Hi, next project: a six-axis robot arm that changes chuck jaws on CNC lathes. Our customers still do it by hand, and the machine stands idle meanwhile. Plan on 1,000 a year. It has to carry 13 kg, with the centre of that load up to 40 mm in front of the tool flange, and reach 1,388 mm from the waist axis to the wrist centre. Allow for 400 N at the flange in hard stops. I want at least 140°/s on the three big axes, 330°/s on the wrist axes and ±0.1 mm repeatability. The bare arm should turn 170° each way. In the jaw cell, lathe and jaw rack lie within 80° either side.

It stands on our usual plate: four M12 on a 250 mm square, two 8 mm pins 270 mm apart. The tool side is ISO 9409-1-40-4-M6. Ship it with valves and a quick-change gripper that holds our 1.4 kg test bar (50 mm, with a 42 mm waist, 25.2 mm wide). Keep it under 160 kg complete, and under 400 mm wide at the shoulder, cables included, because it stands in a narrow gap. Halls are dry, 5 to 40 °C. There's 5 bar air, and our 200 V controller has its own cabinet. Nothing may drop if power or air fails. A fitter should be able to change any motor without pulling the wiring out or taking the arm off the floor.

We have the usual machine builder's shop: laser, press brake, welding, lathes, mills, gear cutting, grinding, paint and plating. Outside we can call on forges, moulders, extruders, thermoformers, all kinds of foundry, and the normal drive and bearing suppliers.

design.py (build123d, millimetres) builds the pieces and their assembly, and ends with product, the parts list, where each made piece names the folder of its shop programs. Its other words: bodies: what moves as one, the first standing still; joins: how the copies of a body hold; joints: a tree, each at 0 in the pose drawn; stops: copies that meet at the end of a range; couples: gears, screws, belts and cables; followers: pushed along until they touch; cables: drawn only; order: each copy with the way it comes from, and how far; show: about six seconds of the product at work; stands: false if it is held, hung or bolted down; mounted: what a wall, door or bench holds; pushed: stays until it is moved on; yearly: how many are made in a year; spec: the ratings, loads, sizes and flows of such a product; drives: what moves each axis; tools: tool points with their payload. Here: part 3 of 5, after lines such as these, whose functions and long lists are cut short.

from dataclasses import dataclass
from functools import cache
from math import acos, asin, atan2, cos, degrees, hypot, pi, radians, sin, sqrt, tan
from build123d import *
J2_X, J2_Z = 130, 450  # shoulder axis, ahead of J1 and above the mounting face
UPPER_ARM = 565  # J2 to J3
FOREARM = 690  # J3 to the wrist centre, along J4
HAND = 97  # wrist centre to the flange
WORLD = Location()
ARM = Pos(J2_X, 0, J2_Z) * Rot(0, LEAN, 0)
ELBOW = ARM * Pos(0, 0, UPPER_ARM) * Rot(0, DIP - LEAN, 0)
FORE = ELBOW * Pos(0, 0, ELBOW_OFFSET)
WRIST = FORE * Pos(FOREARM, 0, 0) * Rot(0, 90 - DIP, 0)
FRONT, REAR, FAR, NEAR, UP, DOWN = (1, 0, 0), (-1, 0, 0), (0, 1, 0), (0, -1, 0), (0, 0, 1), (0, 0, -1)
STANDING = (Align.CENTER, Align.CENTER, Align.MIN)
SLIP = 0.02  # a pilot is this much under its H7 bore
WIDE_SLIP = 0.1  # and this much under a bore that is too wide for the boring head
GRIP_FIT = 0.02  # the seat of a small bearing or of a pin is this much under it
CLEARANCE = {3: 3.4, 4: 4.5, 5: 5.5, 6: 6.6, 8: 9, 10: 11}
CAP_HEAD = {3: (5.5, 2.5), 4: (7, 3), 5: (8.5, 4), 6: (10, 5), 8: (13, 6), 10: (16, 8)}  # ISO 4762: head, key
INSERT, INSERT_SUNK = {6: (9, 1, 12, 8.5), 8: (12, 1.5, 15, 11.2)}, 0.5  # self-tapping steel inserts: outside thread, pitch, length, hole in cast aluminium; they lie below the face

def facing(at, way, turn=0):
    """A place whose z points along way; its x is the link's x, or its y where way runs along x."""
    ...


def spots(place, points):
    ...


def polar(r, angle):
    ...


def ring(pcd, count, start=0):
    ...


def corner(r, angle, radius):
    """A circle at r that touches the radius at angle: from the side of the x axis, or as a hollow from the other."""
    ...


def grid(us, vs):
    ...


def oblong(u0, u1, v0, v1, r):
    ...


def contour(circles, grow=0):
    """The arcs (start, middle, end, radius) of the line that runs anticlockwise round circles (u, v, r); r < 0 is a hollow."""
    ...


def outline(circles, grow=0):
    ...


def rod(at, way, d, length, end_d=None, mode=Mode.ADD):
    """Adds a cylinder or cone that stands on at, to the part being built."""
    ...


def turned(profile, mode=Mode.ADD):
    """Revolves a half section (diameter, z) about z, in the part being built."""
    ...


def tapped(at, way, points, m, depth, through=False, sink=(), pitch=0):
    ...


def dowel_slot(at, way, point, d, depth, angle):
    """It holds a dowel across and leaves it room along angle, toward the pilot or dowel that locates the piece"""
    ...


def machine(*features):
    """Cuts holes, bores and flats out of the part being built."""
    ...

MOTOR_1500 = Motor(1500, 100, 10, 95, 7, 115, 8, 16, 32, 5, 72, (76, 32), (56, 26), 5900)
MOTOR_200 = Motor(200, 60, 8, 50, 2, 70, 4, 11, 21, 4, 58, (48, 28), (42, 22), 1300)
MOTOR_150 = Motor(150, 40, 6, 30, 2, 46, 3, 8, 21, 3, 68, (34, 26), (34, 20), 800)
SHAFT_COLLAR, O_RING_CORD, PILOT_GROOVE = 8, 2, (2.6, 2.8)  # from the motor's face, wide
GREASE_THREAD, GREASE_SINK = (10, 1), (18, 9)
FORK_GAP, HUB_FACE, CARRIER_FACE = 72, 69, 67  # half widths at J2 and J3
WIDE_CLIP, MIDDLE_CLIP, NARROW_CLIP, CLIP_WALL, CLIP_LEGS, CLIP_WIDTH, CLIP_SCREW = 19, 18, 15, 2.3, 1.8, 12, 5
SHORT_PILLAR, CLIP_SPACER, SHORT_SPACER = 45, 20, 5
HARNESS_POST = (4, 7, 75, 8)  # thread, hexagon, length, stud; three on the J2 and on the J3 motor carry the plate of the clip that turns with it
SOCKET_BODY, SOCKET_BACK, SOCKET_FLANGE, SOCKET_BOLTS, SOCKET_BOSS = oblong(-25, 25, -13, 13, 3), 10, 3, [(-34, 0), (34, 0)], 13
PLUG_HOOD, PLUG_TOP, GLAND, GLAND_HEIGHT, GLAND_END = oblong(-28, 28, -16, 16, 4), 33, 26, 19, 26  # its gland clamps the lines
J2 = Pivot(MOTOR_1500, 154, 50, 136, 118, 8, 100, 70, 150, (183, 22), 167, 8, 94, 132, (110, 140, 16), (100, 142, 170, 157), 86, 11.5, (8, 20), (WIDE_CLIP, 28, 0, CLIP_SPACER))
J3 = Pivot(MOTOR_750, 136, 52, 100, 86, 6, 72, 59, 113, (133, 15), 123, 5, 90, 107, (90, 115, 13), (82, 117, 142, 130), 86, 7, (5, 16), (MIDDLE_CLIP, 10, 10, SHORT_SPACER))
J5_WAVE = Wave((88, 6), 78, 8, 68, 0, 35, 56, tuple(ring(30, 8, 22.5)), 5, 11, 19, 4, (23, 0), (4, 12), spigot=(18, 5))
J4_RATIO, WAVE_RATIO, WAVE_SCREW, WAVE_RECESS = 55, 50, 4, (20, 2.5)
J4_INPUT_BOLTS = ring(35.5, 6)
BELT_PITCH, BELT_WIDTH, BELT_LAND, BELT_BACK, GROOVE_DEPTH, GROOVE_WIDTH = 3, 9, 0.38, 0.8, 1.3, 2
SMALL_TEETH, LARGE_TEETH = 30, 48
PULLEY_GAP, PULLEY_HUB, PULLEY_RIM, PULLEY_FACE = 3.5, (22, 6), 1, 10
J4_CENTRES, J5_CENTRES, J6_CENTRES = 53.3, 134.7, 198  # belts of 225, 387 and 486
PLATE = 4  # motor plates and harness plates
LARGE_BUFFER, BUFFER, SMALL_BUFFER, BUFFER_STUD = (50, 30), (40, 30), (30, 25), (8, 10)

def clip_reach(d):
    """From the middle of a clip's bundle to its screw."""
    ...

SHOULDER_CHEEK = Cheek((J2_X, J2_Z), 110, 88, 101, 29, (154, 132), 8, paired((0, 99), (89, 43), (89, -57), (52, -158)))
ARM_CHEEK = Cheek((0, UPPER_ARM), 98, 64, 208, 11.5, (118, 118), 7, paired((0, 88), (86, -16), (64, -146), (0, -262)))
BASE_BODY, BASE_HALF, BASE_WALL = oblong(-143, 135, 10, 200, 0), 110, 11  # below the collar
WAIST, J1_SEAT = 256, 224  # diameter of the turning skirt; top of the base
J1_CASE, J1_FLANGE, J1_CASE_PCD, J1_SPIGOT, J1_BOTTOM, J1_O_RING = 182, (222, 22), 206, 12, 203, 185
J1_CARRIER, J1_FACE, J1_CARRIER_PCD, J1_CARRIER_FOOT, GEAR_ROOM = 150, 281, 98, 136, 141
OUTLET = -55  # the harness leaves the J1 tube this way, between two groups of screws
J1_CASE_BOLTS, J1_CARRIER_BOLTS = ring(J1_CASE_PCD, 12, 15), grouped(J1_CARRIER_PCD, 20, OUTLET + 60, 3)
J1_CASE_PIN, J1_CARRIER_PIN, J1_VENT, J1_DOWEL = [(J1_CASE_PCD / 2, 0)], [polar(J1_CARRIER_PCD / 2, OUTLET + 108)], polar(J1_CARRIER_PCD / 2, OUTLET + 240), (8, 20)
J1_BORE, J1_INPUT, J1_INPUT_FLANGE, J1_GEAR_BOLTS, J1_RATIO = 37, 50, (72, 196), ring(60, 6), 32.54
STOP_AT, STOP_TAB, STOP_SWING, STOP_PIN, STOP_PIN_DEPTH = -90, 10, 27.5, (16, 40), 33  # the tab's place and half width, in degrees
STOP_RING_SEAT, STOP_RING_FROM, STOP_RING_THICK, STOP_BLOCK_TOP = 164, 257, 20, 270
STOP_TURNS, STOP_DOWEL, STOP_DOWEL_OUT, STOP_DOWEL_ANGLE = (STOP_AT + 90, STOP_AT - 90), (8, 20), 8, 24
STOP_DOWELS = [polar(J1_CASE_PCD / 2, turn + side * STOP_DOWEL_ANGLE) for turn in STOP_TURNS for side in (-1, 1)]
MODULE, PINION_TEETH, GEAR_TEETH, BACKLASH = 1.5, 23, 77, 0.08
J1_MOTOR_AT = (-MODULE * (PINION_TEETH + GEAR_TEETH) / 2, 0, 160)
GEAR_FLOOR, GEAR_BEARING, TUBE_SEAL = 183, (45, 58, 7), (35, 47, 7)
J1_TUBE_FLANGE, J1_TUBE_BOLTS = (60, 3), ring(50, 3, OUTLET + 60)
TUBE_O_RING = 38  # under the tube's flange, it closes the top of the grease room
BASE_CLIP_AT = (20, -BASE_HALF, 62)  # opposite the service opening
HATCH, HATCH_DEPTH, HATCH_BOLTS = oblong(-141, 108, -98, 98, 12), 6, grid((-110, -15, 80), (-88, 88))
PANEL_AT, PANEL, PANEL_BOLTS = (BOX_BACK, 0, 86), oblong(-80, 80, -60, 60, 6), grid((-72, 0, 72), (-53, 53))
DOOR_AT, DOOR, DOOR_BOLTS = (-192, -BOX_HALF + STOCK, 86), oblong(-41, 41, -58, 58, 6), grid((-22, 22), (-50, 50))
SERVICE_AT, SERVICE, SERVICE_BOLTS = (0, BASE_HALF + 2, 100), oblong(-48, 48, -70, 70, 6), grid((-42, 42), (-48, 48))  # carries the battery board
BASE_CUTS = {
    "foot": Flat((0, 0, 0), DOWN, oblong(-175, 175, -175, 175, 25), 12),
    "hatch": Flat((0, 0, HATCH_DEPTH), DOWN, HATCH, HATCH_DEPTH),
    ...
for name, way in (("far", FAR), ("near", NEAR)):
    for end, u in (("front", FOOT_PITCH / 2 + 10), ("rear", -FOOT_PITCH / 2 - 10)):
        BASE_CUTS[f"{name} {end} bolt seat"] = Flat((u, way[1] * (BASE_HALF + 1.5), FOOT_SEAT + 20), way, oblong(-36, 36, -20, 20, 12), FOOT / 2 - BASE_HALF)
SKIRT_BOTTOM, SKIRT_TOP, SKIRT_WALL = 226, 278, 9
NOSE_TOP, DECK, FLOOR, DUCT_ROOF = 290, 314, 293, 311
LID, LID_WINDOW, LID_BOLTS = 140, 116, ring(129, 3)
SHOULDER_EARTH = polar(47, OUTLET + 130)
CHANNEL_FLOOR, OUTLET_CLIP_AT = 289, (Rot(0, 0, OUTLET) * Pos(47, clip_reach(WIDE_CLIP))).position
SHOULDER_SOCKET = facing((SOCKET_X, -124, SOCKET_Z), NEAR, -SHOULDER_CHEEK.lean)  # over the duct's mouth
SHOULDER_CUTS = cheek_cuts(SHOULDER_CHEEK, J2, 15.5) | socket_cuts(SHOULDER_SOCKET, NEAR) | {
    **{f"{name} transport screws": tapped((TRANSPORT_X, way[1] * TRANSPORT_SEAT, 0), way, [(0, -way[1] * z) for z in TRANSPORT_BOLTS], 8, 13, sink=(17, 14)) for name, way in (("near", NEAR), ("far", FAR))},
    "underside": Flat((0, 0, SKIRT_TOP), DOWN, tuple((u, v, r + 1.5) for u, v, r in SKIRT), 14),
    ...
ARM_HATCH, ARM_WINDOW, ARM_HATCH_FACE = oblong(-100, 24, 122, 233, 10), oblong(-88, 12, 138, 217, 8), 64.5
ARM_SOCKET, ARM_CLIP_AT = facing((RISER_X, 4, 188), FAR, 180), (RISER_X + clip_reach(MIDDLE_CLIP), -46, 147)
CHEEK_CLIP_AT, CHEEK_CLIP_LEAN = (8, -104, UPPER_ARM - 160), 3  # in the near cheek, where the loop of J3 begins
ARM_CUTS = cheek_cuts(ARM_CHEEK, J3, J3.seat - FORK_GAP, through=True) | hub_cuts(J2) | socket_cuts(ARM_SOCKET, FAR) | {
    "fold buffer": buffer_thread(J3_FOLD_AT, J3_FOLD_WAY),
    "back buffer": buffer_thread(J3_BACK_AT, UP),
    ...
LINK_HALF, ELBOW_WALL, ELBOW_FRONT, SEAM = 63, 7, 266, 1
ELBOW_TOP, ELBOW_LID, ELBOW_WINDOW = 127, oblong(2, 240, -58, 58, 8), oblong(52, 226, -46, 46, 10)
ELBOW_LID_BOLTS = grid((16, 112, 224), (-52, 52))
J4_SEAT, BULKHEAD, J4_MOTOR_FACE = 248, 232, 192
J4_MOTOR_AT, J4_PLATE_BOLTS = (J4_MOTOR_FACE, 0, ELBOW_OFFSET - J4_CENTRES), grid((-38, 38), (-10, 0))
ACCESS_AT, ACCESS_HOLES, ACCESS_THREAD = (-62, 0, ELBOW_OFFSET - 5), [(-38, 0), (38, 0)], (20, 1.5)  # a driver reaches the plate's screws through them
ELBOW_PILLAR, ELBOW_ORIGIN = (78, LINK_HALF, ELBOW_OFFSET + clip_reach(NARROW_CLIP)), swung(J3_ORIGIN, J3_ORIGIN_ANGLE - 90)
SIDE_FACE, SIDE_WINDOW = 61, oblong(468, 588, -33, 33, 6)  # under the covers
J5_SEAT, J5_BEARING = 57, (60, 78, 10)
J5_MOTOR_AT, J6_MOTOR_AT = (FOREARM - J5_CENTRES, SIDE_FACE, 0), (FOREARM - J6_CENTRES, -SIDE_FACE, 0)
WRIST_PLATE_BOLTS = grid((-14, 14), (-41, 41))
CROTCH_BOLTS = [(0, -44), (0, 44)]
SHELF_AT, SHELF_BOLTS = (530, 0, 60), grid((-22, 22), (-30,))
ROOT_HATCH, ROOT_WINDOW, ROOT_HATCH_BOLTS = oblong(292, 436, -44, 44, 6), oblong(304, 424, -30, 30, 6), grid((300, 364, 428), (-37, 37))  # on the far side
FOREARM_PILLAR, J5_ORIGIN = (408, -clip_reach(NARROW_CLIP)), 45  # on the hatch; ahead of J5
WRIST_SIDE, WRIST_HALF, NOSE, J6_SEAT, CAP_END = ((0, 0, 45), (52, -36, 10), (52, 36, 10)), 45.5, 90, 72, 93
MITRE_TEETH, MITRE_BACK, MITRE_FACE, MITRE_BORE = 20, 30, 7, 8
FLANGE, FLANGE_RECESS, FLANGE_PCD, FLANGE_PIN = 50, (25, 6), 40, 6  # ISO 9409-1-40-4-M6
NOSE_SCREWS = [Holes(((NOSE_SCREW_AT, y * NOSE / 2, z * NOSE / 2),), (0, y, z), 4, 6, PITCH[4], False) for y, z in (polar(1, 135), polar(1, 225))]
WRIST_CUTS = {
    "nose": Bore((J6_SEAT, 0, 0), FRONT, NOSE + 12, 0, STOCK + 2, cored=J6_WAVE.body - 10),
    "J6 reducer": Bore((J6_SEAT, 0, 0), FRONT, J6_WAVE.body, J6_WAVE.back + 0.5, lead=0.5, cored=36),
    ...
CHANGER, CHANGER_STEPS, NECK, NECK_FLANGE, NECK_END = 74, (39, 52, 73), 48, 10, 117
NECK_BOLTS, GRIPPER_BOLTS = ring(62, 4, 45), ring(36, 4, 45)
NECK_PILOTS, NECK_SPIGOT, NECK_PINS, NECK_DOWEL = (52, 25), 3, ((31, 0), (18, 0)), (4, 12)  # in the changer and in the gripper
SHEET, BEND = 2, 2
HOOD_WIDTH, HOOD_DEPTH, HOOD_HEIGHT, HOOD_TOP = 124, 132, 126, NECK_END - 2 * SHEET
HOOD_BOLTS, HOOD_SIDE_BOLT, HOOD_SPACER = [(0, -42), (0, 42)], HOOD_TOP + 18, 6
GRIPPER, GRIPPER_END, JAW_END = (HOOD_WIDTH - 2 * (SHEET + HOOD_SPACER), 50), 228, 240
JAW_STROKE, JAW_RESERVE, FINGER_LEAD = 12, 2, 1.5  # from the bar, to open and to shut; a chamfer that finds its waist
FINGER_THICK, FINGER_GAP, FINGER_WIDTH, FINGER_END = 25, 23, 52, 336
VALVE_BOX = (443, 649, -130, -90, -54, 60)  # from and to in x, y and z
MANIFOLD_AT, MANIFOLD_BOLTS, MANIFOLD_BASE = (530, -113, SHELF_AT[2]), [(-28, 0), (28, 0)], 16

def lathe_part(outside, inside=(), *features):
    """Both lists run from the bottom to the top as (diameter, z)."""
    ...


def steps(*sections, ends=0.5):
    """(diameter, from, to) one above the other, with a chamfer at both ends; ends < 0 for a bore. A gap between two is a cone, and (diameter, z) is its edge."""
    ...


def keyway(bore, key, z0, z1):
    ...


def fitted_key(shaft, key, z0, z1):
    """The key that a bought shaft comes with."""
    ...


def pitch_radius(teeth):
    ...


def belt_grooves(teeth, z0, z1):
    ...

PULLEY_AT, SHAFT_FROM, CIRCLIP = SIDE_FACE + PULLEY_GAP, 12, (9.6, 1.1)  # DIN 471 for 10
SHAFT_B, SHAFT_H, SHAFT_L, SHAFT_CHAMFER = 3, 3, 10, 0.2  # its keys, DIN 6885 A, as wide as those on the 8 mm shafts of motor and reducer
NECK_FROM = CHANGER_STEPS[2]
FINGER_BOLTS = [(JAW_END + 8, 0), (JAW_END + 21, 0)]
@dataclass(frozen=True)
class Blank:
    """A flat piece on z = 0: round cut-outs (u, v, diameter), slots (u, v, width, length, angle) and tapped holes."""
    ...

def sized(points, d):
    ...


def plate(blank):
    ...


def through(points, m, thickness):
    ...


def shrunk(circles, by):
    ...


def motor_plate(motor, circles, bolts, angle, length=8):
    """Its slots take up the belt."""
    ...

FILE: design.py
def harness_plate(pivot):
    """As seen from the near side; a clip's screw that lies above the posts gets a lobe."""
    low, left, right = [(u, -v) for u, v in pivot.motor.posts]
    screw = spots(pivot.clip_place, [(0, 0)])[0][:2]
    lobe = [(*screw, 6)] * (screw[1] > right[1])
    return Blank(((*low, 5), (*right, 5), *lobe, (*left, 5)), PLATE, sized((low, left, right), CLEARANCE[HARNESS_POST[0]]), taps=(through([screw], CLIP_SCREW, PLATE),))


BATTERY_BOARD, BATTERY_BOARD_BOLTS = oblong(-32, 32, -55, 55, 2), grid((-27, 27), (-50, 50))
TOOL_BOARD, BOARD, POST = oblong(-19, 19, -46, 46, 2), 1.6, 8
ENCODER_PLUGS, SIGNAL_PLUG, BATTERY_PLUG = [(17, 15 * (k - 2.5)) for k in range(6)], (-22, 10), (-22, -34)
TOOL_PLUGS = {"harness": (-8, -22), "hand": (8, -22)}
RECEPTACLES = ((-38, 14), (38, 14))  # power and signal; they differ in shell, key and poles, so that neither cable fits the other
POWER_SHELL, SIGNAL_SHELL = (40, 38, 90, (1, 6, 12, 12)), (32, 30, -90, (1, 6, 12, 18, 18))  # diameter, pitch of the screws, angle of the key, poles ring by ring
AIR_INLETS, EARTH_AT, PACK_BOLTS = [(-14, -32), (14, -32)], (46, -32), [(0, -34), (0, 34)]
RECEPTACLE_SCREWS = [(u + du, v + dv) for (u, v), (_, pitch, _, _) in zip(RECEPTACLES, (POWER_SHELL, SIGNAL_SHELL)) for du, dv in ring(pitch * sqrt(2), 4, 45)]
J4_SLOTS = [(u, ACCESS_AT[2] - J4_MOTOR_AT[2]) for u, _ in ACCESS_HOLES]  # two screws in each
BOTTOM_PLATE = Blank(shrunk(HATCH, 1), 2, sized(HATCH_BOLTS, CLEARANCE[4]))
SERVICE_COVER = Blank(SERVICE, 4, sized(SERVICE_BOLTS, CLEARANCE[4]), taps=(through(BATTERY_BOARD_BOLTS, 3, 4),))
CONNECTOR_PLATE = Blank(PANEL, 3, sized(PANEL_BOLTS, CLEARANCE[4]) + sized(RECEPTACLES[:1], POWER_SHELL[0] + 0.5) + sized(RECEPTACLES[1:], SIGNAL_SHELL[0] + 0.5)
                        + sized(AIR_INLETS, 10.3) + sized([EARTH_AT], CLEARANCE[4]), taps=(through(RECEPTACLE_SCREWS, 3, 3),))
BATTERY_COVER = Blank(DOOR, 3, sized(DOOR_BOLTS, CLEARANCE[4]), taps=(through(PACK_BOLTS, 3, 3),))
SHOULDER_LID = Blank(((0, 0, LID / 2),), 2, sized(LID_BOLTS, CLEARANCE[4]))
ELBOW_COVER = Blank(ELBOW_LID, 2, sized(ELBOW_LID_BOLTS, CLEARANCE[4]))
CROTCH_PLATE = Blank(oblong(-41, 41, -50, 50, 10), 2, sized(CROTCH_BOLTS, CLEARANCE[4]))

HATCH_PLATE = Blank(ROOT_HATCH, 2, sized(ROOT_HATCH_BOLTS, CLEARANCE[4]) + sized([FOREARM_PILLAR], CLEARANCE[CLIP_SCREW]))
ARM_HATCH_PLATE = Blank(ARM_HATCH, 2, sized([(x, z) for x, _, z in ARM_CUTS["hatch screws"].at], CLEARANCE[4]))
J2_HARNESS_PLATE, J3_HARNESS_PLATE = harness_plate(J2), harness_plate(J3)
STOP_RING = Blank((corner(110, -STOP_TAB, 2), corner(110, STOP_TAB, 2), corner(94.1, STOP_TAB, -3), (0, 0, J1_CASE / 2), corner(94.1, -STOP_TAB, -3)), STOP_RING_THICK, ((0, 0, STOP_RING_SEAT + 0.8),))
J4_PLATE = motor_plate(MOTOR_200, ((23, -23, 7), (40.5, 32, 4), (40.5, 59, 4), (27, 59, 4), (0, J4_CENTRES + 2, -20), (-27, 59, 4), (-40.5, 59, 4), (-40.5, 32, 4), (-23, -23, 7)), J4_SLOTS, 90, 20.5)
J5_PLATE = motor_plate(MOTOR_200, oblong(-32, 32, -47, 47, 5), WRIST_PLATE_BOLTS, 0)
J6_PLATE = motor_plate(MOTOR_150, oblong(-24, 24, -47, 47, 5), WRIST_PLATE_BOLTS, 0)
SHELF = Blank(oblong(-34, 34, VALVE_BOX[2] + 4, -18, 4), 4, sized(SHELF_BOLTS, CLEARANCE[5]) + sized([(u, MANIFOLD_AT[1]) for u, _ in MANIFOLD_BOLTS], CLEARANCE[4]))


def make_bottom_plate():
    return plate(BOTTOM_PLATE)


def make_service_cover():
    return plate(SERVICE_COVER)


def make_connector_plate():
    return plate(CONNECTOR_PLATE)


def make_battery_cover():
    return plate(BATTERY_COVER)


def make_shoulder_lid():
    return plate(SHOULDER_LID)


def make_elbow_lid():
    return plate(ELBOW_COVER)


def make_crotch_plate():
    return plate(CROTCH_PLATE)


def make_forearm_hatch():
    return plate(HATCH_PLATE)


def make_arm_hatch():
    return plate(ARM_HATCH_PLATE)


def make_j2_harness_plate():
    return plate(J2_HARNESS_PLATE)


def make_j3_harness_plate():
    return plate(J3_HARNESS_PLATE)


def make_stop_ring():
    return plate(STOP_RING)


def make_j4_motor_plate():
    return plate(J4_PLATE)


def make_j5_motor_plate():
    return plate(J5_PLATE)


def make_j6_motor_plate():
    return plate(J6_PLATE)


def make_valve_shelf():
    return plate(SHELF)


def make_battery_board():
    return plate(Blank(BATTERY_BOARD, BOARD, sized(BATTERY_BOARD_BOLTS, 3.2)))


def make_tool_board():
    return plate(Blank(TOOL_BOARD, BOARD, sized(WRIST_PLATE_BOLTS, 3.2)))


def channel(plane, across, height, width):
    """Adds a bent U that stands on z = 0 in plane."""
    with BuildSketch(plane) as section:
        with Locations((0, height)):
            RectangleRounded(across, 2 * height, BEND + SHEET)
            RectangleRounded(across - 2 * SHEET, 2 * (height - SHEET), BEND, mode=Mode.SUBTRACT)
        Rectangle(2 * across, 2 * height, mode=Mode.INTERSECT)
    extrude(section.sketch, amount=width / 2, both=True)


GROMMET, HOOD_INLET = 18, 40
HOOD = (HOOD_DEPTH, HOOD_HEIGHT, HOOD_WIDTH, ((0, 0, NECK + 0.5), *sized(HOOD_BOLTS, CLEARANCE[4]), (-HOOD_INLET, 0, GROMMET)))  # across, high, wide, holes
HOOD_SIDES = (HOOD_WIDTH, HOOD_HEIGHT - SHEET, HOOD_DEPTH - 2 * (BEND + SHEET) - 1, ((0, 0, NECK + 0.5), *sized([p[::-1] for p in HOOD_BOLTS], CLEARANCE[4]), (0, HOOD_INLET, GROMMET + 6)),
              (HOOD_SIDE_BOLT - HOOD_TOP - SHEET,))  # and the height of a screw in one leg


def hood(across, height, width, holes, leg_holes=()):
    with BuildPart() as sheet:
        channel(Plane.XZ, across, height, width)
        for u, v, d in holes:
            rod((u, v, 0), UP, d, SHEET, mode=Mode.SUBTRACT)
        for z in leg_holes:
            rod((across / 2, 0, z), REAR, CLEARANCE[4], SHEET, mode=Mode.SUBTRACT)
    return sheet.part


def make_gripper_hood():
    return hood(*HOOD)


def make_hood_sides():
    return hood(*HOOD_SIDES)


BOX_SIZE = (VALVE_BOX[1] - VALVE_BOX[0], VALVE_BOX[5] - VALVE_BOX[4], VALVE_BOX[3] - VALVE_BOX[2])
BOX_AT = ((VALVE_BOX[0] + VALVE_BOX[1]) / 2, VALVE_BOX[2], (VALVE_BOX[4] + VALVE_BOX[5]) / 2)
CLINCH, GROMMET_X = 5.4, 469
BOX_NUTS = [(MANIFOLD_AT[0] + u - BOX_AT[0], MANIFOLD_AT[1] - VALVE_BOX[2]) for u, _ in MANIFOLD_BOLTS]  # along the box, from its face
BOX_GROMMETS = [(GROMMET_X - BOX_AT[0], 22, 1), (633 - BOX_AT[0], 22, -1)]  # in the bottom and in the top
BOX_TIES, TIE_PILOT = [(BOX_AT[2] - z, 20) for z in (26, -36)], 2.4  # on the front end, for the wrapped hoses: down the box, from its face


JUNCTION, JUNCTION_AT, JUNCTION_BOLTS = (130, 22, 60), (552, -110, VALVE_BOX[4] + SHEET), [(-45, 0), (45, 0)]
BOX_SCREWS = [(JUNCTION_AT[0] + u - BOX_AT[0], JUNCTION_AT[1] - VALVE_BOX[2]) for u, _ in JUNCTION_BOLTS]


def make_valve_box():
    """Its face is z = 0; its top flange is at -y."""
    (long, high, deep), corner = BOX_SIZE, 2 * (BEND + SHEET)
    with BuildPart() as box:
        channel(Plane.XZ, long, deep, high - corner)
        channel(Plane.YZ, high, deep, long - corner)
        for u, w in BOX_NUTS:
            rod((u, -high / 2, w), FAR, CLINCH, SHEET, mode=Mode.SUBTRACT)
        for u, w in BOX_SCREWS:
            rod((u, high / 2, w), NEAR, CLEARANCE[4], SHEET, mode=Mode.SUBTRACT)
        for u, w, side in BOX_GROMMETS:
            rod((u, side * high / 2, w), (0, -side, 0), GROMMET, SHEET, mode=Mode.SUBTRACT)
        for v, w in BOX_TIES:
            rod((long / 2, v, w), REAR, TIE_PILOT, SHEET, mode=Mode.SUBTRACT)
    return box.part


# ================================================================ bought parts
@cache
def make_screw(kind, m, length):
    head, key = CAP_HEAD[m]
    with BuildPart() as screw:
        shank = [(0, -length), (0.8 * m, -length), (m, 0.1 * m - length), (m, 0)]
        if kind == "ISO4762":
            top = m
            turned([*shank, (head, 0), (head, 0.9 * m), (head - 0.2 * m, m), (0, m)])
        else:  # ISO 7380
            top, key = 0.55 * m, 0.63 * m
            turned([*shank, (1.9 * m, 0), (1.9 * m, 0.1 * m), (1.5 * m, 0.38 * m), (0.9 * m, top), (0, top)])
        with BuildSketch(Plane.XY.offset(top)):
            RegularPolygon(key / 2, 6, major_radius=False)
        extrude(amount=-0.55 * top, mode=Mode.SUBTRACT)
    return screw.part


@cache
def make_ring(bore, outside, width):
    with BuildPart() as part:
        turned([(bore, 0), (outside, 0), (outside, width), (bore, width)])
    return part.part


def make_inner_ring(bearing):
    bore, outside, width = bearing
    return make_ring(bore, bore + 0.3 * (outside - bore), width)


def make_outer_ring(bearing):
    """With its balls and seals, which lie back from the faces."""
    bore, outside, width = bearing
    inner, land = bore + 0.3 * (outside - bore) + 0.1, outside - 0.3 * (outside - bore)
    with BuildPart() as part:
        turned([(inner, 0.4), (land, 0.4), (land, 0), (outside - 0.6, 0), (outside, 0.3), (outside, width - 0.3), (outside - 0.6, width), (land, width), (land, width - 0.4), (inner, width - 0.4)])
    return part.part


def make_seal(seal):
    shaft, outside, width = seal
    lip = shaft + 0.35 * (outside - shaft)
    with BuildPart() as part:
        turned([(lip, 0), (outside, 0), (outside, width), (outside - 2, width), (outside - 2, 0.3 * width), (lip, 0.3 * width), (lip, 0.95 * width), (shaft, 0.7 * width), (lip - 0.8, 0.3 * width)])
    return part.part


def make_o_ring(bore):
    with BuildPart() as part:
        Torus((bore + O_RING_CORD) / 2, O_RING_CORD / 2)
    return part.part


def o_ring_groove(bore, z=0, way=1):
    """Cut upward into a face on z; downward for way = -1."""
    floor = z + way * 0.8 * O_RING_CORD
    turned([(bore - 0.3, z), (bore + 5.3, z), (bore + 5.3, floor), (bore - 0.3, floor)], Mode.SUBTRACT)


def drilled(points, z, d, depth):
    """Holes that go up from z; down for a negative depth."""
    with Locations(*[(u, v, z + depth / 2) for u, v in points]):
        Cylinder(d / 2, abs(depth), mode=Mode.SUBTRACT)


def dowel_hole(points, z, dowel, way, pressed=False):
    drilled(points, z, dowel[0] - GRIP_FIT if pressed else dowel[0] + SLIP, way * (dowel[1] / 2 + (not pressed)))


def rotor_size(motor):
    return 0.5 * motor.square


@cache
def make_motor(motor):
    """Flange, stator and end shield."""
    with BuildPart() as case:
        with BuildSketch():
            Rectangle(motor.square, motor.square)
            Circle(motor.pcd / 2 + 0.9 * motor.screw, mode=Mode.INTERSECT)
        extrude(amount=-motor.stator)
        rod((0, 0, 0), UP, motor.pilot - SLIP, motor.spigot)
        if motor.wet:
            add(Pos(0, 0, PILOT_GROOVE[0]) * make_ring(motor.pilot - 1.6 * O_RING_CORD, motor.pilot, PILOT_GROOVE[1]), mode=Mode.SUBTRACT)
            drilled(motor.posts, -motor.stator, HARNESS_POST[0], HARNESS_POST[3] + 2)
        drilled(motor.bolts, 0, CLEARANCE[motor.screw], -motor.flange)
        drilled(motor.bolts, -motor.flange, 2.2 * motor.screw, -motor.stator)
        drilled([(0, 0)], -motor.flange, rotor_size(motor) + 1, 2 * motor.flange - motor.stator)
        drilled([(0, 0)], motor.spigot, motor.shaft + 4 * motor.wet + 0.1, -motor.length)
    return case.part


@cache
def make_rotor(motor):
    journal, end = motor.shaft + 4 * motor.wet, motor.shaft_length
    with BuildPart() as rotor:
        rod((0, 0, 8 - motor.length), UP, 6, motor.length - 8)
        rod((0, 0, -motor.stator - motor.brake[1] + 3), UP, journal, motor.stator + motor.brake[1] - 3 + SHAFT_COLLAR * motor.wet)
        rod((0, 0, motor.flange + 2 - motor.stator), UP, rotor_size(motor), motor.stator - 2 * motor.flange - 4)  # magnets
        rod((0, 0, -motor.stator - 7), UP, motor.brake[0] - 12, 3)  # brake disc
        rod((0, 0, 8 - motor.length), UP, motor.encoder[0] - 14, 1.5)  # code disc
        rod((0, 0, 0), UP, motor.shaft - 0.01, end)
        fitted_key(motor.shaft, motor.key, SHAFT_COLLAR + 2 if motor.wet else PULLEY_GAP + 0.5, end - 2)
        if motor.wet:
            drilled([(0, 0)], end, 6, -14)
    return rotor.part


def plug_at(motor, part):
    """The middle of the plug on the brake (power, earth and brake) or on the encoder. Motors that lie deep in a hub have both at their rear end."""
    if part == "power" and motor.wet:
        return (motor.encoder[0] / 2 + 4.5, 0, 8 - motor.length)
    d, z = (motor.brake[0], -motor.stator - 10) if part == "power" else (motor.encoder[0], 13 - motor.length)
    return (-d / 2 - 3.5, 0, z)


def plug(motor, part):
    with Locations(plug_at(motor, part)):
        if part == "power" and motor.wet:
            with Locations((0, 0, -6)):
                Box(8, 12, motor.encoder[1] + 6, align=STANDING)
        else:
            Box(8, 12, 12)


@cache
def make_brake(motor):
    (d, length), top = motor.brake, -motor.stator
    with BuildPart() as brake:
        rod((0, 0, top), DOWN, d, length)
        plug(motor, "power")
        drilled([(0, 0)], top - 3.8, d - 11, -3.4)
        drilled([(0, 0)], top, motor.shaft + 5, -length)
    return brake.part


@cache
def make_encoder(motor):
    d, length = motor.encoder
    with BuildPart() as encoder:
        turned([(0, -motor.length), (d - 4, -motor.length), (d, 2 - motor.length), (d, length - motor.length), (8, length - motor.length), (8, 11 - motor.length),
                (d - 12, 11 - motor.length), (d - 12, 6 - motor.length), (0, 6 - motor.length)])
        plug(motor, "encoder")
    return encoder.part


def input_size(pivot):
    return pivot.motor.shaft + 14


def input_seat(pivot):
    """Of the screw that draws the input gear onto the motor's shaft."""
    return pivot.wall + pivot.motor.shaft_length + 8 - CARRIER_FACE


def make_reducer_case(pivot):
    """z runs outward from the carrier's face."""
    start, seat, (flange, thick) = FORK_GAP - CARRIER_FACE, pivot.seat - CARRIER_FACE, pivot.flange
    with BuildPart() as case:
        turned(steps((pivot.case - WIDE_SLIP, start, seat), (flange, seat, seat + thick), (pivot.case, seat + thick, pivot.length)) + [(pivot.carrier + 0.2, pivot.length), (pivot.carrier + 0.2, start)])
        drilled(pivot.case_bolts, seat, CLEARANCE[pivot.case_screw], thick)
        dowel_hole(pivot.case_pin, seat, pivot.dowel, 1, pressed=True)
    return case.part


def make_reducer_carrier(pivot):
    m = pivot.carrier_screw
    with BuildPart() as carrier:
        turned([(0, pivot.length), (0, pivot.length - 5), (input_size(pivot) + 0.2, pivot.length - 5), (input_size(pivot) + 0.2, 0)] + steps((pivot.carrier - (SLIP if pivot.carrier <= 100 else WIDE_SLIP), 0, pivot.length)))
        drilled(pivot.carrier_bolts, 0, CLEARANCE[m], pivot.length)
        drilled(pivot.carrier_bolts, pivot.length, CAP_HEAD[m][0] + 1, -pivot.screw_sink)
        dowel_hole(pivot.carrier_pin, 0, pivot.dowel, 1, pressed=True)
        for d, depth in (GREASE_SINK, (GREASE_THREAD[0], GREASE_SINK[1] + 10), (5, pivot.length)):
            drilled(pivot.grease_ports, pivot.length, d, -depth)
        o_ring_groove(pivot.o_ring)
    return carrier.part


def make_reducer_input(pivot):
    start, motor = pivot.wall + SHAFT_COLLAR - CARRIER_FACE, pivot.motor
    with BuildPart() as gear:
        seat, end = input_seat(pivot), pivot.length - 6
        turned(steps((input_size(pivot), start, end)) + [(11, end), (11, seat), (CLEARANCE[6], seat), (CLEARANCE[6], seat - 7), (motor.shaft, seat - 7), (motor.shaft, start)])
        keyway(motor.shaft, motor.key, start, start + motor.shaft_length - SHAFT_COLLAR)
    return gear.part


def make_j1_case():
    """z runs up from the flange's seat."""
    bottom, step, top = -J1_SPIGOT, STOP_RING_FROM - J1_SEAT, SKIRT_TOP - 1 - J1_SEAT
    with BuildPart() as case:
        turned(steps((J1_CASE - WIDE_SLIP, bottom, 0), (J1_FLANGE[0], 0, J1_FLANGE[1]), (J1_CASE, J1_FLANGE[1], step), (STOP_RING_SEAT, step, top)) + [(J1_CARRIER + 0.2, top), (J1_CARRIER + 0.2, bottom)])
        dowel_hole(J1_CASE_PIN, 0, J1_DOWEL, 1, pressed=True)
        drilled(J1_CASE_BOLTS, 0, CLEARANCE[8], J1_FLANGE[1])
        drilled(STOP_DOWELS, J1_FLANGE[1], STOP_DOWEL[0] - GRIP_FIT, STOP_DOWEL_OUT - STOP_DOWEL[1])
        o_ring_groove(J1_O_RING)
    return case.part


def make_j1_carrier():
    bottom, top = J1_BOTTOM - J1_SEAT, J1_FACE - J1_SEAT
    with BuildPart() as carrier:
        pilot = TUBE_SEAL[0] + 0.1
        turned(steps((J1_CARRIER_FOOT, bottom, -J1_SPIGOT), (J1_CARRIER - WIDE_SLIP, -J1_SPIGOT, top)) + [(pilot + 1, top), (pilot, top - 0.5), (pilot, top - 15), (J1_INPUT + 0.2, top - 15), (J1_INPUT + 0.2, bottom)])
        drilled(J1_CARRIER_BOLTS, top, 10, -18)
        drilled(J1_TUBE_BOLTS, top, 4, -9)
        o_ring_groove(TUBE_O_RING, top, -1)
        dowel_hole(J1_CARRIER_PIN, top, J1_DOWEL, -1, pressed=True)
        drilled([J1_VENT], top, GREASE_THREAD[0], -10)
        drilled([J1_VENT], top, 5, bottom - top)
    return carrier.part


def make_j1_input():
    bottom, shoulder, top = J1_INPUT_FLANGE[1] - J1_SEAT, J1_BOTTOM - J1_SEAT - 0.3, J1_FACE - J1_SEAT - 16
    with BuildPart() as sleeve:
        turned(steps((J1_INPUT_FLANGE[0] - SLIP, bottom, shoulder), (J1_INPUT, shoulder, top), ends=0.3) + [(J1_BORE, top), (J1_BORE, bottom)])
        drilled(J1_GEAR_BOLTS, bottom, 5, shoulder - bottom)
    return sleeve.part


def wave_journal(wave):
    return wave.bore + 6 if wave.bore else 14


def make_wave_case(wave):
    (flange, thick), top, hole, pocket = wave.flange, wave.front - 3, wave_journal(wave) + 0.2, wave.front - 14
    below = [(wave.body - SLIP, -wave.back, 0)] if wave.back else []
    with BuildPart() as case:
        turned(steps(*below, (flange, 0, thick), (wave.body - SLIP, thick, top)) + [(wave.output + 0.2, top), (wave.output + 0.2, pocket), (hole, pocket), (hole, -wave.back)])
        drilled(wave.bolts, 0, CLEARANCE[WAVE_SCREW], thick)
    return case.part


def make_wave_output(wave):
    low = wave.front - 13.8
    if wave.bore:
        centre = [(wave_journal(wave) + 0.2, wave.front), (wave_journal(wave) + 0.2, low)]
    elif wave.spigot:
        d, top = wave.spigot[0] - SLIP, wave.front + wave.spigot[1]
        centre = [(d, wave.front), (d, top - 0.5), (d - 1, top), (0, top), (0, low)]
    else:
        centre = [(WAVE_RECESS[0], wave.front), (WAVE_RECESS[0], wave.front - WAVE_RECESS[1]), (0, wave.front - WAVE_RECESS[1]), (0, low)]
    with BuildPart() as output:
        turned(steps((wave.output - SLIP, low, wave.front), ends=0.3) + centre)
        drilled(wave.output_bolts, wave.front, wave.output_screw, -11)
        dowel_hole([wave.pin], wave.front, wave.dowel, -1)  # the dowel is pressed into the link, so that no press bears on the roller bearing
    return output.part


def make_wave_input(wave):
    """A solid shaft has a shoulder for its gear or pulley, and a key."""
    end = -wave.back - wave.shaft_length
    with BuildPart() as shaft:
        if wave.bore:
            turned(steps((wave.shaft - SLIP, end, -wave.back - 0.4), (wave_journal(wave), -wave.back - 0.4, wave.front - 1), ends=0.3) + [(wave.bore, wave.front - 1), (wave.bore, end)])
            drilled(J4_INPUT_BOLTS, end, 3, wave.shaft_length - 0.4)
        else:
            shoulder = end + 18 - 0.5 * (not wave.back)
            turned([(0, end), *steps((wave.shaft - 0.01, end, shoulder), (wave_journal(wave), shoulder, wave.front - 14.2)), (0, wave.front - 14.2)])
            fitted_key(wave.shaft, wave.key, shoulder - 12, shoulder - 0.5)
    return shaft.part


SET_SCREW = 4  # M4, long; it bears on the key and holds the hub along the shaft


@cache
def make_pulley(teeth, bore, key, flanged):
    """The end of its hub is z = 0. Only the motors' pulleys have flanges, so that a belt slips off the other one."""
    tip, hub, rim = 2 * (pitch_radius(teeth) - BELT_LAND), PULLEY_HUB[1], PULLEY_RIM * flanged
    end = hub + 2 * PULLEY_RIM + PULLEY_FACE
    with BuildPart() as pulley:
        turned([(bore, 0), *steps((PULLEY_HUB[0], 0, hub), (tip, hub, end), ends=0.3), (bore, end)])
        belt_grooves(teeth, hub + rim, end - rim)
        for z in (hub, end - rim) * flanged:
            turned([(tip - 2, z), (tip + 4, z), (tip + 4, z + rim), (tip - 2, z + rim)])
        rod((0, 0, hub / 2), FRONT, 4, PULLEY_HUB[0], mode=Mode.SUBTRACT)
        keyway(bore, key, 0, end)
    return pulley.part


@cache
def make_set_screw():
    with BuildPart() as screw:
        turned([(0, -SET_SCREW), (3.1, -SET_SCREW), (4, 0.5 - SET_SCREW), (4, 0), (0, 0)])
        with BuildSketch():
            RegularPolygon(1, 6, major_radius=False)
        extrude(amount=-2, mode=Mode.SUBTRACT)
    return screw.part


def make_belt(centres, teeth):
    """From a small pulley at the origin to one of so many teeth on +x."""
    loop = ((0, 0, pitch_radius(SMALL_TEETH)), (centres, 0, pitch_radius(teeth)))
    arcs = contour(loop, -BELT_LAND)
    with BuildPart() as belt:
        with BuildSketch():
            add(outline(loop, BELT_BACK))
            add(outline(loop, -BELT_LAND), mode=Mode.SUBTRACT)
            for a, b in ((Vector(arcs[0][2]), Vector(arcs[1][0])), (Vector(arcs[1][2]), Vector(arcs[0][0]))):
                run, slope = (b - a).length, degrees(atan2((b - a).Y, (b - a).X))
                with Locations(*[Location(a + (b - a) * (s / run), slope) for s in range(9, int(run) - 8, BELT_PITCH)]):
                    Polygon((-1, -0.2), (1, -0.2), (0.5, 1.1), (-0.5, 1.1), align=None)
        extrude(amount=BELT_WIDTH / 2, both=True)
    return belt.part


@cache
def make_mitre_gear():
    """Straight bevel gear, 1 to 1; the apex of its cone is the origin and a tooth stands on +x."""
    cone, slant = MODULE * MITRE_TEETH / sqrt(2), sqrt(0.5)
    section = lambda along, up: (2 * slant * (along + up), slant * (along - up))  # diameter, z
    toe = 1 - MITRE_FACE / cone
    with BuildPart() as gear:
        turned([(MITRE_BORE, section(toe * cone, -2.2 * toe)[1]), section(toe * cone, -2.2 * toe), section(toe * cone, toe * MODULE), section(cone, MODULE), section(cone, -3),
                (PULLEY_HUB[0], section(cone, -3)[1]), (PULLEY_HUB[0], MITRE_BACK), (MITRE_BORE, MITRE_BACK)])
        widths = [(-1.25 * MODULE, 0.62), (-0.5 * MODULE, 1), (0, 1.27), (0.5 * MODULE, 1.62), (1.2 * MODULE, 2.22)]  # height, half the gap
        corners = [Vector(slant * (cone + up), side * half, slant * (cone - up)) for side, run in ((1, widths), (-1, widths[::-1])) for up, half in run]
        gap = Solid.make_loft([Wire.make_polygon([c * f for c in corners]) for f in (toe - 0.04, 1.04)], ruled=True)
        add([gap.rotate(Axis.Z, 360 * (k + 0.5) / MITRE_TEETH) for k in range(MITRE_TEETH)], mode=Mode.SUBTRACT)
        rod((0, 0, MITRE_BACK - 4.5), FRONT, 4, PULLEY_HUB[0], mode=Mode.SUBTRACT)
        keyway(MITRE_BORE, SHAFT_B, 0, MITRE_BACK)
    return gear.part


def make_shaft_key():
    with BuildPart() as key:
        with BuildSketch():
            SlotOverall(SHAFT_L, SHAFT_B)
        extrude(amount=SHAFT_H)
        chamfer(key.faces().sort_by(Axis.Z)[0].edges() + key.faces().sort_by(Axis.Z)[-1].edges(), SHAFT_CHAMFER)
    return key.part


@cache
def make_dowel(d, length):
    """ISO 2338"""
    return lathe_part(steps((d, 0, length), ends=0.1 * d))


def make_circlip():
    with BuildPart() as clip:
        add(make_ring(CIRCLIP[0], 13, 1))
        with Locations((6, 0, 0)):
            Box(6, 2, 3, mode=Mode.SUBTRACT)
    return clip.part


def make_buffer(size):
    d, height = size
    with BuildPart() as buffer:
        turned([(0, -BUFFER_STUD[1]), (BUFFER_STUD[0], -BUFFER_STUD[1]), (BUFFER_STUD[0], 0), (d, 0), (d, height - 2), (d - 4, height), (0, height)])
    return buffer.part


def make_receptacle(d, pitch, key, poles):
    with BuildPart() as socket:
        with BuildSketch():
            RectangleRounded(pitch + 9, pitch + 9, 4)
        extrude(amount=3)
        turned([(0, -18), (d - 4, -18), (d, -14), (d, 20), (d - 4, 20), (d - 4, 8), (0, 8)])
        drilled(ring(pitch * sqrt(2), 4, 45), 0, CLEARANCE[3], 3)
        drilled([p for k, count in enumerate(poles) for p in ring((d - 10) * k / (len(poles) - 1), count)], 8, d / 20, -4)
        with Locations((*polar(d / 2 - 2.5, key), 14)):
            Box(3, 3, 12)
    return socket.part


def make_bulkhead(thread, hexagon, outside, height, bore, inside):
    """A fitting or socket that screws into a wall on z = 0."""
    with BuildPart() as fitting:
        with BuildSketch():
            RegularPolygon(hexagon / 2, 6, major_radius=False)
        extrude(amount=5)
        turned([(bore, -inside), (thread, -inside), (thread, 0), (outside, 0), (outside, height), (bore, height)])
        drilled([(0, 0)], 0, bore, 5)
    return fitting.part


@cache
def make_nut(thread, hexagon, height):
    with BuildPart() as nut:
        with BuildSketch():
            RegularPolygon(hexagon / 2, 6, major_radius=False)
            Circle(thread / 2, mode=Mode.SUBTRACT)
        extrude(amount=height)
    return nut.part


def make_grease_nipple():
    """DIN 71412 A"""
    with BuildPart() as nipple:
        add(make_nut(2.5, 11, 3))
        turned([(2.5, -5.5), (GREASE_THREAD[0], -5.5), (GREASE_THREAD[0], 0), (6, 0), (6, 3), (4.9, 4.4), (4.9, 5.8), (6.5, 6.8), (6.5, 7.9), (3.2, 10.5), (0, 10.5), (0, 8), (2.5, 8)])
    return nipple.part


def make_plug(thread, length, head, key):
    with BuildPart() as screw:
        turned([(0, -length), (thread, -length), (thread, 0), (head, 0), (head, 3), (0, 3)])
        with BuildSketch(Plane.XY.offset(3)):
            RegularPolygon(key / 2, 6, major_radius=False)
        extrude(amount=-5, mode=Mode.SUBTRACT)
    return screw.part


LUG, LUG_LENGTH = 0.8, 16


def make_lug():
    with BuildPart() as lug:
        with BuildSketch():
            add(outline(((0, 0, 4), (8, 0, 2))))
            Circle(2.15, mode=Mode.SUBTRACT)
        extrude(amount=LUG)
        rod((7, 0, 2.6), FRONT, 4.6, LUG_LENGTH - 7)
    return lug.part


def clip_centre(d):
    return (-clip_reach(d), 0, d / 2 + CLIP_WALL)


@cache
def make_clip(d):
    """Its screw is the origin, and the bundle runs along y."""
    x, _, z = clip_centre(d)
    with BuildPart() as clip:
        with BuildSketch(Plane.XZ):
            with Locations((x, z)):
                Circle(z - 0.1)
            Polygon((x, 0), (6, 0), (6, CLIP_LEGS), (x, CLIP_LEGS), align=None)
            with Locations((x, z)):
                Circle(d / 2, mode=Mode.SUBTRACT)
        extrude(amount=CLIP_WIDTH / 2, both=True)
        drilled([(0, 0)], 0, 5.3, CLIP_LEGS)
    return clip.part


def make_battery_holder():
    with BuildPart() as holder:
        Box(50, 58, 12, align=STANDING)
        Box(12, 76, 2, align=STANDING)
        with Locations((0, 0, 1.5)):
            Box(46, 50.5, 12, align=STANDING, mode=Mode.SUBTRACT)
        drilled(PACK_BOLTS, 0, CLEARANCE[3], 2)
    return holder.part


def make_cell():
    with BuildPart() as cell:
        turned([(0, 0), (14.5, 0), (14.5, 49), (5, 49), (5, 50.5), (0, 50.5)])
    return cell.part


def make_post(m, hexagon, length, stud):
    with BuildPart() as post:
        with BuildSketch():
            RegularPolygon(hexagon / 2, 6, major_radius=False)
        extrude(amount=length)
        rod((0, 0, 0), DOWN, m, stud)
        drilled([(0, 0)], length, m, -2 * m)
    return post.part


@cache
def make_insert(m):
    d, pitch, length, _ = INSERT[m]
    with BuildPart() as insert:
        turned([(m, -length), (d - pitch, -length), (d, pitch - length), (d, 0), (m, 0)])
    return insert.part


def make_harness_socket():
    """Its flange stands on z = 0, and its lines enter from below."""
    (left, _), (right, _) = SOCKET_BOLTS
    with BuildPart() as socket:
        extrude(outline(((right, 0, 6), *PLUG_HOOD[1:3], (left, 0, 6), PLUG_HOOD[3], PLUG_HOOD[0])), amount=SOCKET_FLANGE)
        extrude(outline(SOCKET_BODY), amount=SOCKET_BACK, both=True)
        drilled(SOCKET_BOLTS, 0, CLEARANCE[5], SOCKET_FLANGE)
        drilled([SOCKET_BODY[0][:2]], SOCKET_BACK, 4, -6)  # key
    return socket.part


def make_harness_plug():
    """On its socket; the gland looks along y."""
    with BuildPart() as hood:
        extrude(Plane.XY.offset(SOCKET_FLANGE) * outline(PLUG_HOOD), amount=PLUG_TOP - SOCKET_FLANGE)
        fillet(hood.faces().sort_by(Axis.Z)[-1].edges(), 2)
        rod((0, 0, GLAND_HEIGHT), FAR, GLAND, GLAND_END)
        extrude(outline(SOCKET_BODY, 0.1), amount=SOCKET_BACK, mode=Mode.SUBTRACT)
        rod((0, GLAND_END, GLAND_HEIGHT), NEAR, WIDE_CLIP, 10, mode=Mode.SUBTRACT)
        rod((*SOCKET_BODY[0][:2], SOCKET_BACK), DOWN, 3.8, 5)  # key
        u, v, r = PLUG_HOOD[1]
        with BuildSketch(Plane.YZ.offset(u - 8)) as latch:  # two latches hook under the socket's flange
            Polygon(*[(v + r + out, z) for out, z in ((0, 20), (0, 0), (-0.8, 0), (0.6, -2.5), (2, -2.5), (2, 20))], align=None)
        add(extrude(latch.sketch, amount=7).rotate(Axis.Z, 180))
    return hood.part


TIE_SEAT = 3.5


def make_tie_mount():
    with BuildPart() as mount:
        Box(18, 10, TIE_SEAT, align=STANDING)
        with Locations((-7.5, 0, 0), (7.5, 0, 0)):
            Box(3, 10, TIE_SEAT + 2.6, align=STANDING)
        with Locations((-4.5, 0, 1), (4.5, 0, 1)):  # tunnel for the tie
            Box(3, 12, 1.5, mode=Mode.SUBTRACT, align=STANDING)
        drilled([(0, 0)], 0, 3.2, TIE_SEAT)
    return mount.part


def make_tie(d):
    """Closed through the mount's tunnel and over a cable of that diameter."""
    loop = ((3.8, 3.3, 2), (0, TIE_SEAT + 2.6 + d / 2, d / 2 + 1), (-3.8, 3.3, 2))
    with BuildPart() as tie:
        with BuildSketch(Plane.YZ.offset(3.25)):
            add(outline(loop, 0.2))
            add(outline(loop, -0.7), mode=Mode.SUBTRACT)
        extrude(amount=2.5)
    return tie.part


def make_tapping_screw():
    with BuildPart() as screw:
        turned([(0, -9.5), (0.6, -9.5), (2.9, -7.2), (2.9, 0), (5.5, 0), (5.5, 1.4), (3.6, 2.4), (0, 2.4)])
    return screw.part


def make_clinch_nut():
    with BuildPart() as nut:
        turned([(4, -0.9), (CLINCH, -0.9), (CLINCH, 0), (7.9, 0), (7.9, 2), (4, 2)])
    return nut.part


def make_grommet():
    with BuildPart() as grommet:
        turned([(GROMMET - 4, -2), (GROMMET + 4, -2), (GROMMET + 4, 0), (GROMMET, 0), (GROMMET, SHEET), (GROMMET + 4, SHEET), (GROMMET + 4, SHEET + 2), (GROMMET - 4, SHEET + 2)])
    return grommet.part


def make_manifold():
    with BuildPart() as manifold:
        Box(68, 26, MANIFOLD_BASE, align=STANDING)
        for u in (-12, 12):  # supply and exhaust
            rod((u, 13, 8), FAR, 10, 10)
        for v in (-6.5, 6.5):  # two valves, their pilots and their two outlets each
            with Locations((0, v, MANIFOLD_BASE)):
                Box(44, 11, 21 - MANIFOLD_BASE, align=STANDING)
            with Locations((-6, v, 21)):
                Box(22, 9, 7, align=STANDING)
            rod((5, v, 24.5), FRONT, 7, 16)
            rod((34, v, 8), FRONT, 8, 14)
        drilled(MANIFOLD_BOLTS, 0, CLEARANCE[4], MANIFOLD_BASE)
    return manifold.part


def make_junction():
    with BuildPart() as block:
        Box(*JUNCTION, align=STANDING)
        chamfer(block.edges().filter_by(Axis.Y), 4)
        drilled(JUNCTION_BOLTS, 0, 4, 9)
    return block.part


TOOL_BOLTS, CHANGER_SEAT, TOOL_PORTS, TOOL_PORT_AT = ring(FLANGE_PCD, 4, 45), 11, (100, 114), 64


def changer_body(z0, z1, d=CHANGER):
    with BuildPart() as body:
        turned([(0, z0), *steps((d, z0, z1), ends=0.8), (0, z1)])
        drilled(TOOL_BOLTS, CHANGER_SEAT, 11, CHANGER_STEPS[2])
    return body.part


def make_changer_master():
    with BuildPart() as master:
        add(changer_body(0, CHANGER_STEPS[0]))
        rod((0, 0, 0), DOWN, FLANGE_RECESS[0] - SLIP, 5)
        with BuildSketch(Plane((FLANGE_PCD / 2, 0, 0))):  # a diamond pin, relieved toward the pilot
            Circle((FLANGE_PIN - 0.01) / 2)
            Polygon((2.5, 0), (0, 4.5), (-2.5, 0), (0, -4.5), align=None, mode=Mode.INTERSECT)
        extrude(amount=-6)
        drilled(TOOL_BOLTS, 0, CLEARANCE[6], CHANGER_SEAT)
        for x, z in grid((-4.5, 4.5), (20, 33)):  # air elbows: lock, unlock, and two lines through to the tool
            rod((x, -CHANGER / 2 + 2, z), NEAR, 7, 12)
            rod((x, -CHANGER / 2 - 11, z - 7), UP, 8, 11)
    return master.part


def make_changer_ring():
    return changer_body(*CHANGER_STEPS[:2], CHANGER + 1)

def make_changer_plate():
    with BuildPart() as tool_side:
        add(changer_body(*CHANGER_STEPS[1:]))
        drilled(NECK_BOLTS, NECK_FROM, 5, -10)
        drilled([(0, 0)], NECK_FROM, NECK_PILOTS[0], -NECK_SPIGOT - 0.5)
        machine(dowel_slot((0, 0, NECK_FROM), UP, NECK_PINS[0], NECK_DOWEL[0], NECK_DOWEL[1] / 2 + 1, 0))
        for angle in TOOL_PORTS:
            rod((*polar(CHANGER / 2 - 2, angle), TOOL_PORT_AT), (*polar(1, angle), 0), 7, 8)
    return tool_side.part


def make_changer_module():
    with BuildPart() as module:
        with Locations((-46, 0, 43)):
            Box(24, 34, 43)
        with Locations((-58, 0, 32), (-58, 0, 54)):
            Box(3, 26, 17, mode=Mode.SUBTRACT)
        for z, way in ((21.5, DOWN), (64.5, UP)):
            rod((-48, 0, z), way, 10, 7)
        add([changer_body(0, CHANGER_STEPS[0]), make_changer_ring(), changer_body(*CHANGER_STEPS[1:])], mode=Mode.SUBTRACT)
    return max(module.part.solids(), key=lambda s: s.volume)


GRIPPER_TOP, GRIPPER_SEAT, JAW_THICK, JAW_SLIDER, JAW_RACK, GUIDE = NECK_END, 128, 14, 38, 20, 6
GRIPPER_TAPS = tapped((0, 0, GRIPPER_TOP), DOWN, HOOD_BOLTS, 4, 8), tapped((0, GRIPPER[0] / 2, HOOD_SIDE_BOLT), FAR, [(0, 0)], 4, 10)


def make_gripper():
    with BuildPart() as body:
        with Locations((0, 0, GRIPPER_TOP)):
            Box(GRIPPER[1], GRIPPER[0], GRIPPER_END - GRIPPER_TOP + GUIDE, align=STANDING)
        chamfer(body.edges().filter_by(Axis.Z), 4)
        with Locations((0, 0, GRIPPER_END)):  # guide of the jaws, whose ends stop them
            Box(JAW_THICK + 0.1, 2 * (JAW_SLIDER + JAW_STROKE), GUIDE, align=STANDING, mode=Mode.SUBTRACT)
        drilled(GRIPPER_BOLTS, GRIPPER_TOP, CLEARANCE[5], GRIPPER_SEAT - GRIPPER_TOP)
        drilled(GRIPPER_BOLTS, GRIPPER_SEAT, 9.5, GRIPPER_END)
        drilled([(0, 0)], GRIPPER_TOP, NECK_PILOTS[1], NECK_SPIGOT + 0.5)
        machine(dowel_slot((0, 0, GRIPPER_TOP), DOWN, NECK_PINS[1], NECK_DOWEL[0], NECK_DOWEL[1] / 2 + 1, 0), *GRIPPER_TAPS)
    return body.part


def make_jaw():
    """In the plane of its finger: x outward, y along J6."""
    with BuildPart() as jaw:
        with BuildSketch():
            Polygon((11, GRIPPER_END), (JAW_SLIDER, GRIPPER_END), (JAW_SLIDER, JAW_END), (FINGER_GAP, JAW_END), (FINGER_GAP, JAW_END + 28), (11, JAW_END + 28), align=None)
        extrude(amount=JAW_THICK / 2, both=True)
        with Locations((11, GRIPPER_END, -JAW_THICK / 2)):  # room for the other jaw's rack, which bottoms in it when they shut on nothing
            Box(JAW_RACK + 2 * JAW_RESERVE - 11, 5.5, JAW_THICK / 2, align=(Align.MIN,) * 3, mode=Mode.SUBTRACT)
        with Locations((-JAW_RACK, GRIPPER_END, 0.5)):  # its rack lies beside the other jaw's
            Box(JAW_RACK + 12, 5, JAW_THICK / 2 - 0.5, align=(Align.MIN,) * 3)
        for v, _ in FINGER_BOLTS:
            rod((FINGER_GAP, v, 0), REAR, 5, 12, mode=Mode.SUBTRACT)
    return jaw.part


# ================================================================ places
def around(place, points, z=0):
    return [place * Pos(u, v, z) for u, v in points]


def into(frame, holes, grip=0):
    return [frame * p for p in holes.places(grip)]


FLIP = Rot(180, 0, 0)
J2_AXIS, J3_AXIS = facing((J2_X, 0, J2_Z), FAR), ARM * facing((0, 0, UPPER_ARM), FAR)  # on the forks
J2_HUB, J3_HUB = ARM * facing((0, 0, 0), FAR), ELBOW * facing((0, 0, 0), FAR)
J4_AXIS, J5_AXIS, J6_AXIS = FORE * facing((0, 0, 0), FRONT), FORE * facing((FOREARM, 0, 0), FAR), WRIST * facing((0, 0, 0), FRONT)
BOSS_AXIS, TOOL = WRIST * facing((0, 0, 0), NEAR), J6_AXIS * Pos(0, 0, HAND)
J1_UNIT, J2_UNIT, J3_UNIT = Pos(0, 0, J1_SEAT), J2_AXIS * Pos(0, 0, CARRIER_FACE), J3_AXIS * Pos(0, 0, CARRIER_FACE)
J2_CARRIER, J3_CARRIER = J2_HUB * Pos(0, 0, CARRIER_FACE), J3_HUB * Pos(0, 0, CARRIER_FACE)
J4_UNIT, J6_UNIT = J4_AXIS * Pos(0, 0, J4_SEAT), J6_AXIS * Pos(0, 0, J6_SEAT)
J5_UNIT = J5_AXIS * Pos(0, 0, J5_SEAT + J5_WAVE.flange[1]) * FLIP
J5_HUB = WRIST * facing((0, J5_SEAT + J5_WAVE.flange[1], 0), NEAR)
J4_PLATE_AT, J5_PLATE_AT, J6_PLATE_AT = ELBOW * facing(J4_MOTOR_AT, FRONT), FORE * facing(J5_MOTOR_AT, FAR), FORE * facing(J6_MOTOR_AT, NEAR)
MOTORS = {  # axis: motor, place of its face, link that carries it
    "J1": (MOTOR_1500, Pos(J1_MOTOR_AT), "base"),
    "J2": (J2.motor, J2_HUB * Pos(0, 0, J2.wall), "upper arm"),
    "J3": (J3.motor, J3_HUB * Pos(0, 0, J3.wall), "elbow"),
    "J4": (MOTOR_200, J4_PLATE_AT * Rot(0, 0, -90), "elbow"),
    "J5": (MOTOR_200, J5_PLATE_AT * Rot(0, 0, 90), "forearm"),
    "J6": (MOTOR_150, J6_PLATE_AT * Rot(0, 0, -90), "forearm"),
}
SHOULDER_SIDES, ARM_SIDES = [SHOULDER_CHEEK.place(s) for s in (-1, 1)], [ARM * ARM_CHEEK.place(s) for s in (-1, 1)]
FOREARM_SIDES = [FORE * facing((0, way[1] * SIDE_FACE, 0), way) for way in (NEAR, FAR)]
HATCH_AT, PANEL_PLACE, DOOR_PLACE = facing((0, 0, HATCH_DEPTH), DOWN), facing(PANEL_AT, REAR), facing(DOOR_AT, NEAR)
PACK_AT = DOOR_PLACE * Rot(0, 180, 0)
SERVICE_PLACE = facing(SERVICE_AT, FAR)
BATTERY_BOARD_PLACE = SERVICE_PLACE * FLIP * Pos(0, 0, POST)
TOOL_POSTS = FORE * facing((J6_MOTOR_AT[0], SIDE_FACE, 0), FAR)
TOOL_BOARD_PLACE = TOOL_POSTS * Pos(0, 0, POST + BOARD) * FLIP  # its parts look inward
BOX_PLACE, MANIFOLD_PLACE = FORE * facing(BOX_AT, FAR), FORE * Pos(MANIFOLD_AT) * Pos(0, 0, SHELF.thickness)
SMALL_PULLEYS = [MOTORS[j][1] * Pos(0, 0, PULLEY_GAP) for j in ("J4", "J5")]
J6_PULLEYS = [MOTORS["J6"][1] * Pos(0, 0, PULLEY_GAP), BOSS_AXIS * Pos(0, 0, PULLEY_AT)]
LARGE_PULLEY = J5_AXIS * Pos(0, 0, PULLEY_AT)
J6_INPUT_TURN = Rot(0, 0, 180 / MITRE_TEETH)  # a gap faces the other gear's tooth
MITRES = [BOSS_AXIS, J6_AXIS * J6_INPUT_TURN]
FINGERS = [TOOL * Plane((0, 0, 0), x_dir=(0, s, 0), z_dir=(s, 0, 0)).location for s in (1, -1)]
HOSE_TIES, WRAP = [BOX_PLACE * facing((BOX_SIZE[0] / 2, v, w), FRONT) for v, w in BOX_TIES], 13
FOREARM_HATCH_AT, ARM_HATCH_AT = FOREARM_SIDES[1], ARM * facing((0, ARM_HATCH_FACE + ARM_HATCH_PLATE.thickness, 0), NEAR)
PILLARS = [ELBOW * facing(ELBOW_PILLAR, NEAR) * Pos(0, 0, ELBOW_WALL), FOREARM_HATCH_AT * Pos(*FOREARM_PILLAR) * FLIP]
BASE_CLIP_SEAT = facing(BASE_CLIP_AT, FAR) * Pos(0, 0, BASE_WALL)
J2_POSTS, J3_POSTS = ([place * Pos(u, v, -motor.stator) * FLIP for u, v in motor.posts] for motor, place, _ in (MOTORS["J2"], MOTORS["J3"]))
J2_PLATE_AT, J3_PLATE_AT = (link * facing((0, pivot.wall - pivot.motor.stator - HARNESS_POST[2], 0), NEAR) for link, pivot in ((ARM, J2), (ELBOW, J3)))
J2_CLIP_SEAT, J3_CLIP_SEAT = J2_PLATE_AT * J2.clip_place, J3_PLATE_AT * J3.clip_place
CONNECTORS = [SHOULDER_SOCKET, ARM * ARM_SOCKET]
CLIPS = {  # name: size, place
    "base": (WIDE_CLIP, BASE_CLIP_SEAT * Pos(0, 0, CLIP_SPACER) * Rot(0, 0, -90)),
    "outlet": (WIDE_CLIP, Pos(OUTLET_CLIP_AT) * Pos(0, 0, CHANNEL_FLOOR) * Rot(0, 0, OUTLET + 90)),
    "J2": (J2.clip[0], J2_CLIP_SEAT * Pos(0, 0, J2.clip[3])),
    "arm": (MIDDLE_CLIP, ARM * facing(ARM_CLIP_AT, FAR)),
    "cheek": (MIDDLE_CLIP, ARM * facing(CHEEK_CLIP_AT, NEAR, -CHEEK_CLIP_LEAN)),
    "J3": (J3.clip[0], J3_CLIP_SEAT * Pos(0, 0, J3.clip[3])),
    "elbow": (NARROW_CLIP, PILLARS[0] * Pos(0, 0, SHORT_PILLAR) * Rot(0, 0, 90)),
    "forearm": (NARROW_CLIP, PILLARS[1] * Pos(0, 0, SHORT_PILLAR) * Rot(0, 0, 90)),
}
LUGS = [PANEL_PLACE * Pos(*EARTH_AT) * FLIP, Pos(*SHOULDER_EARTH, FLOOR) * Rot(0, 0, OUTLET - 50)]
J2_PORTS, J3_PORTS = (around(place, pivot.grease_ports, pivot.length - GREASE_SINK[1]) for place, pivot in ((J2_CARRIER, J2), (J3_CARRIER, J3)))
WRIST_PORTS = [into(WRIST, WRIST_CUTS[f"{name} grease port"])[0] for name in ("upper", "lower")]
NIPPLES, PLUGS = (list(seats) for seats in zip(into(WORLD, BASE_CUTS["grease ports"]), J2_PORTS, J3_PORTS, WRIST_PORTS))
PLUGS.append(Pos(*J1_VENT, J1_FACE))
TRANSPORT_SEATS = [p for name in ("near", "far") for p in into(WORLD, SHOULDER_CUTS[f"{name} transport screws"])]
NOSE_SEATS = [into(WRIST, hole, -0.6)[0] for hole in NOSE_SCREWS]
